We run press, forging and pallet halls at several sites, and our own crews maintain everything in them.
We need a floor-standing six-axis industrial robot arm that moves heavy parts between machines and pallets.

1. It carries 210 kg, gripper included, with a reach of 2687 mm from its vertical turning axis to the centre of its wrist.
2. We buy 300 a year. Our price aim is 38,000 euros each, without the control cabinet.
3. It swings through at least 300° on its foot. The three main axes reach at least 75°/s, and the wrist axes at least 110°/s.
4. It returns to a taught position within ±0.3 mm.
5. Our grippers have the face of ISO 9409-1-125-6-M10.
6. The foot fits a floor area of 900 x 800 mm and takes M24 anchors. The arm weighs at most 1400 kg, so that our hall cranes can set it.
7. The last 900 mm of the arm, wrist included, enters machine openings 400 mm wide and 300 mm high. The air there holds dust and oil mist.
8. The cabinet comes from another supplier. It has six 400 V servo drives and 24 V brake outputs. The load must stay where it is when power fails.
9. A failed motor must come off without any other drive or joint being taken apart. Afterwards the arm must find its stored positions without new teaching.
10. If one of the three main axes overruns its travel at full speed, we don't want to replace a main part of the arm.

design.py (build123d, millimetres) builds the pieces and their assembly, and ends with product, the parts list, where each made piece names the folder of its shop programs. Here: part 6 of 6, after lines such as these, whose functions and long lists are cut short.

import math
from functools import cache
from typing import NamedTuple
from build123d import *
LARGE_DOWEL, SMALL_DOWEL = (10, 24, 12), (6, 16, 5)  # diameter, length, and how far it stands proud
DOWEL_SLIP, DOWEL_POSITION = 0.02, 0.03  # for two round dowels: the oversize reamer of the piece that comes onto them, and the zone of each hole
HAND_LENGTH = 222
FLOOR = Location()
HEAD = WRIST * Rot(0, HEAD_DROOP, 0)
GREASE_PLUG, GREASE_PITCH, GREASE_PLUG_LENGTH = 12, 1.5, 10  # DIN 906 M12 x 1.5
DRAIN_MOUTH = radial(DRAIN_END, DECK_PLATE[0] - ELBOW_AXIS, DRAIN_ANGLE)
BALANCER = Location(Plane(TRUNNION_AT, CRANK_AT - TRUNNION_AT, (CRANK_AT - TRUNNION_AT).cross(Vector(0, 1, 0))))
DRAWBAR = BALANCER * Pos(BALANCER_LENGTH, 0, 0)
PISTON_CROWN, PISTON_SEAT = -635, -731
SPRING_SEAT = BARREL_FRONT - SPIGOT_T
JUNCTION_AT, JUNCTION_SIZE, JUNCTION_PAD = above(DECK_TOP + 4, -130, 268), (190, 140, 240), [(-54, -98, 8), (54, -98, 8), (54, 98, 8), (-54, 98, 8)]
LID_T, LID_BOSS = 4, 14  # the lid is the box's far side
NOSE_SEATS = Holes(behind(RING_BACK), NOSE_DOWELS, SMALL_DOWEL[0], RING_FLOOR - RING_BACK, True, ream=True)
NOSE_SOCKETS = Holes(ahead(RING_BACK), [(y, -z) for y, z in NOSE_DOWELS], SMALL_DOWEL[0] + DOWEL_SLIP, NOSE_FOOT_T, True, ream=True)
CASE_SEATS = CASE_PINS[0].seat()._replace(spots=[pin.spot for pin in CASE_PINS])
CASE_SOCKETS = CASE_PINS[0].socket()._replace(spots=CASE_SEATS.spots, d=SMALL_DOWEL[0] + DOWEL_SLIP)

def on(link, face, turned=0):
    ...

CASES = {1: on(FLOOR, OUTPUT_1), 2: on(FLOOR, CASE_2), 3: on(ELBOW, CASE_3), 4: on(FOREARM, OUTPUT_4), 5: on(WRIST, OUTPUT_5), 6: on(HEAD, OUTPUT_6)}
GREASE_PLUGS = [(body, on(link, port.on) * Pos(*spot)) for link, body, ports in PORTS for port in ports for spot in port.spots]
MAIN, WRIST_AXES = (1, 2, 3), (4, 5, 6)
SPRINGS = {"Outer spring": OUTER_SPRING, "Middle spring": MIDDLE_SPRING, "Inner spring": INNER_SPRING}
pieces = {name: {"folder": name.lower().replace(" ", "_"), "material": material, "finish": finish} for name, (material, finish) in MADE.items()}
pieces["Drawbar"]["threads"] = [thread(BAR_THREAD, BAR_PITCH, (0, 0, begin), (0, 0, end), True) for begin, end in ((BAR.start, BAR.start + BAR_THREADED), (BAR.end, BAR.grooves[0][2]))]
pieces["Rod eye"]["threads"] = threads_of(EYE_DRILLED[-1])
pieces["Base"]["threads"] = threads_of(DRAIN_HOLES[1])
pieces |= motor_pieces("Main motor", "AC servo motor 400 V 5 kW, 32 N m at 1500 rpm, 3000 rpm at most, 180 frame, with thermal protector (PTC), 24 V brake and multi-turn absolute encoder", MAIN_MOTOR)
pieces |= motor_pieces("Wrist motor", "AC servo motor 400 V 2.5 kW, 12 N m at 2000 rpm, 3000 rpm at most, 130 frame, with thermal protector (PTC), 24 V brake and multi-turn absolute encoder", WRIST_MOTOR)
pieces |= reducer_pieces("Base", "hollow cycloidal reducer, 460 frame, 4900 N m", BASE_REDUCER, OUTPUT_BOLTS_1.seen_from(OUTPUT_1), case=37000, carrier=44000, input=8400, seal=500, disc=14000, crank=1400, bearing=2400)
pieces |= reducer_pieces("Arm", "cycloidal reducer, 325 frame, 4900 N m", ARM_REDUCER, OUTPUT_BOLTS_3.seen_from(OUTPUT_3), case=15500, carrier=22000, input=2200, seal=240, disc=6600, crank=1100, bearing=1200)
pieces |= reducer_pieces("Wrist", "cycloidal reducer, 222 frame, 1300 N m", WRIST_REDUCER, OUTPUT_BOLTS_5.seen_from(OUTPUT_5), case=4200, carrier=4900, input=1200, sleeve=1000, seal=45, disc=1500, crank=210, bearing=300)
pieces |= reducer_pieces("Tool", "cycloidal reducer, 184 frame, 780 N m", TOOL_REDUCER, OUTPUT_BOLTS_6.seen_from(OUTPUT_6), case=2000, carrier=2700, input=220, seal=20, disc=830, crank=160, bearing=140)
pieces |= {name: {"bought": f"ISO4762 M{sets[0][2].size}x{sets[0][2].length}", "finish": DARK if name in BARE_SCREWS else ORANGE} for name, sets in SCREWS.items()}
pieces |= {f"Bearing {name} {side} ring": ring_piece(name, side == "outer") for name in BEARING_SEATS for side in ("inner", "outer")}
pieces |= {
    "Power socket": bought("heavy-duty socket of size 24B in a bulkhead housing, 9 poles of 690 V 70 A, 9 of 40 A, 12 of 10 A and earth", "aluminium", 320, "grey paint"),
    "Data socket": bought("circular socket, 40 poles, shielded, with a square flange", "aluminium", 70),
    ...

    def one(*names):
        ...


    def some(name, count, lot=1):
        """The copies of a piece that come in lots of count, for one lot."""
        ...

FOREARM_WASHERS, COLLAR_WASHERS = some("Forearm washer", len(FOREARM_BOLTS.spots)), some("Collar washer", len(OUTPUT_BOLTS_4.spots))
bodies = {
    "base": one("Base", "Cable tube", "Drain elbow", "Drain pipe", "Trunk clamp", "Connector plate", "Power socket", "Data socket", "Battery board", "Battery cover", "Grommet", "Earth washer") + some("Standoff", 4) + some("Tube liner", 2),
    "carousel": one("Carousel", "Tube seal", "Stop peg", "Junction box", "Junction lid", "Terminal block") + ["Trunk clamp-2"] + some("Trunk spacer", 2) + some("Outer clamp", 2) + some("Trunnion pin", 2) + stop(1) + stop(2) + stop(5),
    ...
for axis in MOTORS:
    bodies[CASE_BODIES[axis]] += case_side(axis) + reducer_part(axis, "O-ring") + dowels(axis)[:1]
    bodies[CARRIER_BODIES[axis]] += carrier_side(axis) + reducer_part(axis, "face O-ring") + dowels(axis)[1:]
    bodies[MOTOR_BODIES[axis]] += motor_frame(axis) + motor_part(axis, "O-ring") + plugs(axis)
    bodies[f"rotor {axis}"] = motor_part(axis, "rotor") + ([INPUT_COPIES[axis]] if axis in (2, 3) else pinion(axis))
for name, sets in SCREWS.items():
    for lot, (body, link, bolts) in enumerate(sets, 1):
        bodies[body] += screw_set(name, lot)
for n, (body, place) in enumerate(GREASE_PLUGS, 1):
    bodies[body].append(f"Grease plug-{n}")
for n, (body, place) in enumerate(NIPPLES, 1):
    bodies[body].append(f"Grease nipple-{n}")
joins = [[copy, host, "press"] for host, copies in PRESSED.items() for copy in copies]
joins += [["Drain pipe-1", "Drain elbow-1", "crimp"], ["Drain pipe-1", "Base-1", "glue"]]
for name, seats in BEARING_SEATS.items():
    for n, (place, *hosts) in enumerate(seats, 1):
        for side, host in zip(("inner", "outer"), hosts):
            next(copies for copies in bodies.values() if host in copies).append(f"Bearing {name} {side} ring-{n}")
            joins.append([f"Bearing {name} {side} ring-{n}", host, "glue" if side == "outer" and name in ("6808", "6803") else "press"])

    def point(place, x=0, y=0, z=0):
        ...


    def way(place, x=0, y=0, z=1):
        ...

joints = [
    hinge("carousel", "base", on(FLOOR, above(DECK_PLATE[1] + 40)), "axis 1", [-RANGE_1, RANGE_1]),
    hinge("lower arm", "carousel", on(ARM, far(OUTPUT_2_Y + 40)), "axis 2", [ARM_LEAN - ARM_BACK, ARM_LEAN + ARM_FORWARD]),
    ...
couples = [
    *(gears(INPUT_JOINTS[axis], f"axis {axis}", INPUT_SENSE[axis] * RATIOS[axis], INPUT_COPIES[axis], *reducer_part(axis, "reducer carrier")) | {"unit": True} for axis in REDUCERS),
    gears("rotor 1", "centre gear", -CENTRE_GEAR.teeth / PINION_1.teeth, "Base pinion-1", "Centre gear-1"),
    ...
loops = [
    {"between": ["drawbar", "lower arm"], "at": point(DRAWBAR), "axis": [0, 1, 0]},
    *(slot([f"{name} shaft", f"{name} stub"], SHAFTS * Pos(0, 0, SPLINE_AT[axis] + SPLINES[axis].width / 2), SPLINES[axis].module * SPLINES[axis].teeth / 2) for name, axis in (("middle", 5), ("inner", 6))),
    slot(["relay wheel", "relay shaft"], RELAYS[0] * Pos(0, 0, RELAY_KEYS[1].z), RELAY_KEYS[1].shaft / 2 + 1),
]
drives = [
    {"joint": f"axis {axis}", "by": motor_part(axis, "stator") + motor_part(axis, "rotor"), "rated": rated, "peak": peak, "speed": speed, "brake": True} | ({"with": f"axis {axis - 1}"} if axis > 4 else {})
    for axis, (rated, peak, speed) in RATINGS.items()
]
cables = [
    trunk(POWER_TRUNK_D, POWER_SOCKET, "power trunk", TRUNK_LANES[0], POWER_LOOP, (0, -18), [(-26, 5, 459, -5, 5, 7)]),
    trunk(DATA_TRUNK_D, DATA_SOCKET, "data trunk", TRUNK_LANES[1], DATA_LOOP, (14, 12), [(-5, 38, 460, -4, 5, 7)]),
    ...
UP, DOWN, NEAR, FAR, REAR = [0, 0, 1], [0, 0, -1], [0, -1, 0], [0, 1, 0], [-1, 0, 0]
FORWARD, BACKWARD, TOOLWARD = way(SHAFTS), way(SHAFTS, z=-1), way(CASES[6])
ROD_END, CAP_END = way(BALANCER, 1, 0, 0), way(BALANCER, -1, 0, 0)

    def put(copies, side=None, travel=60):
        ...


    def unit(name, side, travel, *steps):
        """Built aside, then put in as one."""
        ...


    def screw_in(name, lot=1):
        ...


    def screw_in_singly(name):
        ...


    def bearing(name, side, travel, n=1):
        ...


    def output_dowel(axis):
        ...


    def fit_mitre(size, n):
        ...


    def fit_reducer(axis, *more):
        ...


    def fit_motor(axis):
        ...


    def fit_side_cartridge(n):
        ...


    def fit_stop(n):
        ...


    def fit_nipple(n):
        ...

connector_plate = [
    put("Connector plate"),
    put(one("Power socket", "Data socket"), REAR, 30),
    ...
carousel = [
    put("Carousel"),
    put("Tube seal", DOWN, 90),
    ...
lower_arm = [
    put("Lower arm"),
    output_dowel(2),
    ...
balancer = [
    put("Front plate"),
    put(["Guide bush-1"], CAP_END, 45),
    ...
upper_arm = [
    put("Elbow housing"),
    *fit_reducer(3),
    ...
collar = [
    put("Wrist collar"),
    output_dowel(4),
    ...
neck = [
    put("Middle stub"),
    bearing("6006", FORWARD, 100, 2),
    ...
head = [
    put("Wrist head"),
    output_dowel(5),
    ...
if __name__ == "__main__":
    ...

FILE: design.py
    wrist = [
        put("Wrist body"),
        *unit("neck", BACKWARD, 220, *neck),
        screw_in("Cartridge screw", 1),
        *fit_side_cartridge(1),
        *fit_reducer(5, *fit_mitre("Large", 2)),
        screw_in("Wrist reducer screw", 2),
        {"group": "head", "steps": head},
        {"put": ["@head"], "path": [[0, -SMALL_DOWEL[2] - 0.5, 0], way(CASES[6], z=250)]},
        screw_in("Wrist reducer screw", 3),
        *unit("gear case", FAR, 65, put("Gear case"), put(some("Gear case seal", 2), FAR, 55), bearing("6210", FAR, 45)),
        put(["Relay wheel-1"], FAR, 30),
        put(["Relay wheel-2"], FAR, 30),
        put(some("Relay circlip", 2), FAR, 10),
        put("Gear cover", FAR, 20),
        screw_in("Gear case screw"),
        screw_in("Cover screw"),
    ]
    # The wrist goes on before its motors, so that the shafts can be turned by hand until their splines enter.
    # The harness is pulled in, and the gears are greased, before the lid and the grease plugs go on
    order = [
        put("Base"),
        output_dowel(1),
        put("Cable tube", DOWN, 390),
        put(["Tube liner-1"], DOWN, 25),
        put("Drain elbow", DOWN, 10),
        put("Drain pipe", way(on(FLOOR, DRAIN_MOUTH)), 250),
        put("Trunk clamp", DOWN, 10),
        screw_in("Trunk clamp screw"),
        *unit("connector plate", REAR, 130, *connector_plate),
        screw_in("Plate screw"),
        put("Earth washer", UP, 10),
        screw_in("Earth screw"),
        *unit("carousel", UP, 260, *carousel),
        screw_in("Base screw"),
        put(["Tube liner-2"], UP, 25),
        put(some("Trunk spacer", 2), UP, 15),
        put(["Trunk clamp-2"], UP, 10),
        screw_in("Trunk clamp screw", 2),
        put(one("Junction box", "Terminal block"), UP, 20),
        screw_in("Box screw"),
        *fit_motor(1),
        *fit_reducer(2),
        screw_in("Case screw", 2),
        *fit_motor(2),
        *fit_stop(1),
        *fit_stop(2),
        put(some("Outer clamp", 2), NEAR, 20),
        screw_in("Clamp screw", 1),
        screw_in("Clamp screw", 2),
        *unit("lower arm", NEAR, 300, *lower_arm),
        screw_in("Hub screw", 1),
        *unit("balancer", CAP_END, 1000, *balancer),
        put(["Trunnion pin-1"], NEAR, 75),
        put(["Trunnion pin-2"], FAR, 75),
        screw_in("Trunnion screw", 1),
        screw_in("Trunnion screw", 2),
        fit_nipple(1),
        fit_nipple(2),
        put("Crank pin", NEAR, 145),
        screw_in("Crank screw"),
        *unit("upper arm", FAR, 120, *upper_arm),
        screw_in("Hub screw", 2),
        *fit_reducer(4),
        screw_in("Bell screw"),
        *unit("collar", FORWARD, 30, *collar),
        put(COLLAR_WASHERS, FORWARD, 10),
        screw_in("Wrist reducer screw", 1),
        *unit("wrist", FORWARD, 260, *wrist),
        *screw_in_singly("Wrist screw"),
        *(step for axis in WRIST_AXES for step in fit_motor(axis)),
        {"put": ["Junction lid-1"], "path": [[0, LID_T, 0], [0, 0, JUNCTION_SIZE[2] + 10]]},
        screw_in("Lid screw"),
        *(put([f"Grease plug-{n}"], way(place), GREASE_PLUG_LENGTH + 2) for n, (body, place) in enumerate(GREASE_PLUGS, 1)),
    ]

    def dowel_holes(*pairs):
        """Holes for round dowels, reamed in the set-up that cuts their face. That face and the first two are the datums."""
        features = [{"at": point(holes.on.location, *spot, -2), "d": holes.d, "size": "H7", "position": DOWEL_POSITION} for holes in pairs for spot in holes.spots]
        (x, y), face = pairs[0].spots[0], pairs[0].on
        return {"datums": [point(face.location, x + pairs[0].d, y), *(feature["at"] for feature in features[:2])], "features": features}

    tolerances = {"Wrist head": dowel_holes(NOSE_SEATS), "Angle housing": dowel_holes(NOSE_SOCKETS, CASE_SEATS), "Gear case": dowel_holes(CASE_SOCKETS)}

    def pose(seconds, *angles):
        return {"move": {f"axis {axis}": angle for axis, angle in enumerate(angles, 1)}, "seconds": seconds}

    product = {
        "name": "HR210 six-axis industrial robot, 210 kg at 2687 mm",
        "yearly": 300,
        "pieces": pieces,
        "bodies": bodies,
        "joins": joins,
        "joints": joints,
        "couples": couples,
        "loops": loops,
        "drives": drives,
        "springs": [{"copy": f"{name}-1", "from": ["drawbar", point(DRAWBAR, PISTON_SEAT + spring.rise)], "to": ["balancer", point(BALANCER, SPRING_SEAT - spring.rise)]} for name, spring in SPRINGS.items()],
        "cables": cables,
        "tools": [{"on": "Tool flange-1", "at": point(HEAD, HAND_LENGTH), "payload_kg": 210}],
        "carries": [{"on": ["Tool flange-1"], "newtons": 2060}],
        "order": order,
        "show": [
            pose(1.4, -50, 75, 5, 0, 24.5, -50),
            pose(1.0, -50, 30, 0, 0, 74.5, -50),
            pose(1.6, 20, 15, -25, 110, -60, 90),
            pose(1.4, 70, 70, 10, 0, 24.5, 160),
            pose(1.4, 0, 0, 0, 0, 0, 0),
        ],
        "tolerances": tolerances,
        "stands": False,
        "mounted": ["Base-1"],
        "spec": {"grams": 1250000, "mates": [["Tool flange-1", "PCD 125"]]},
    }
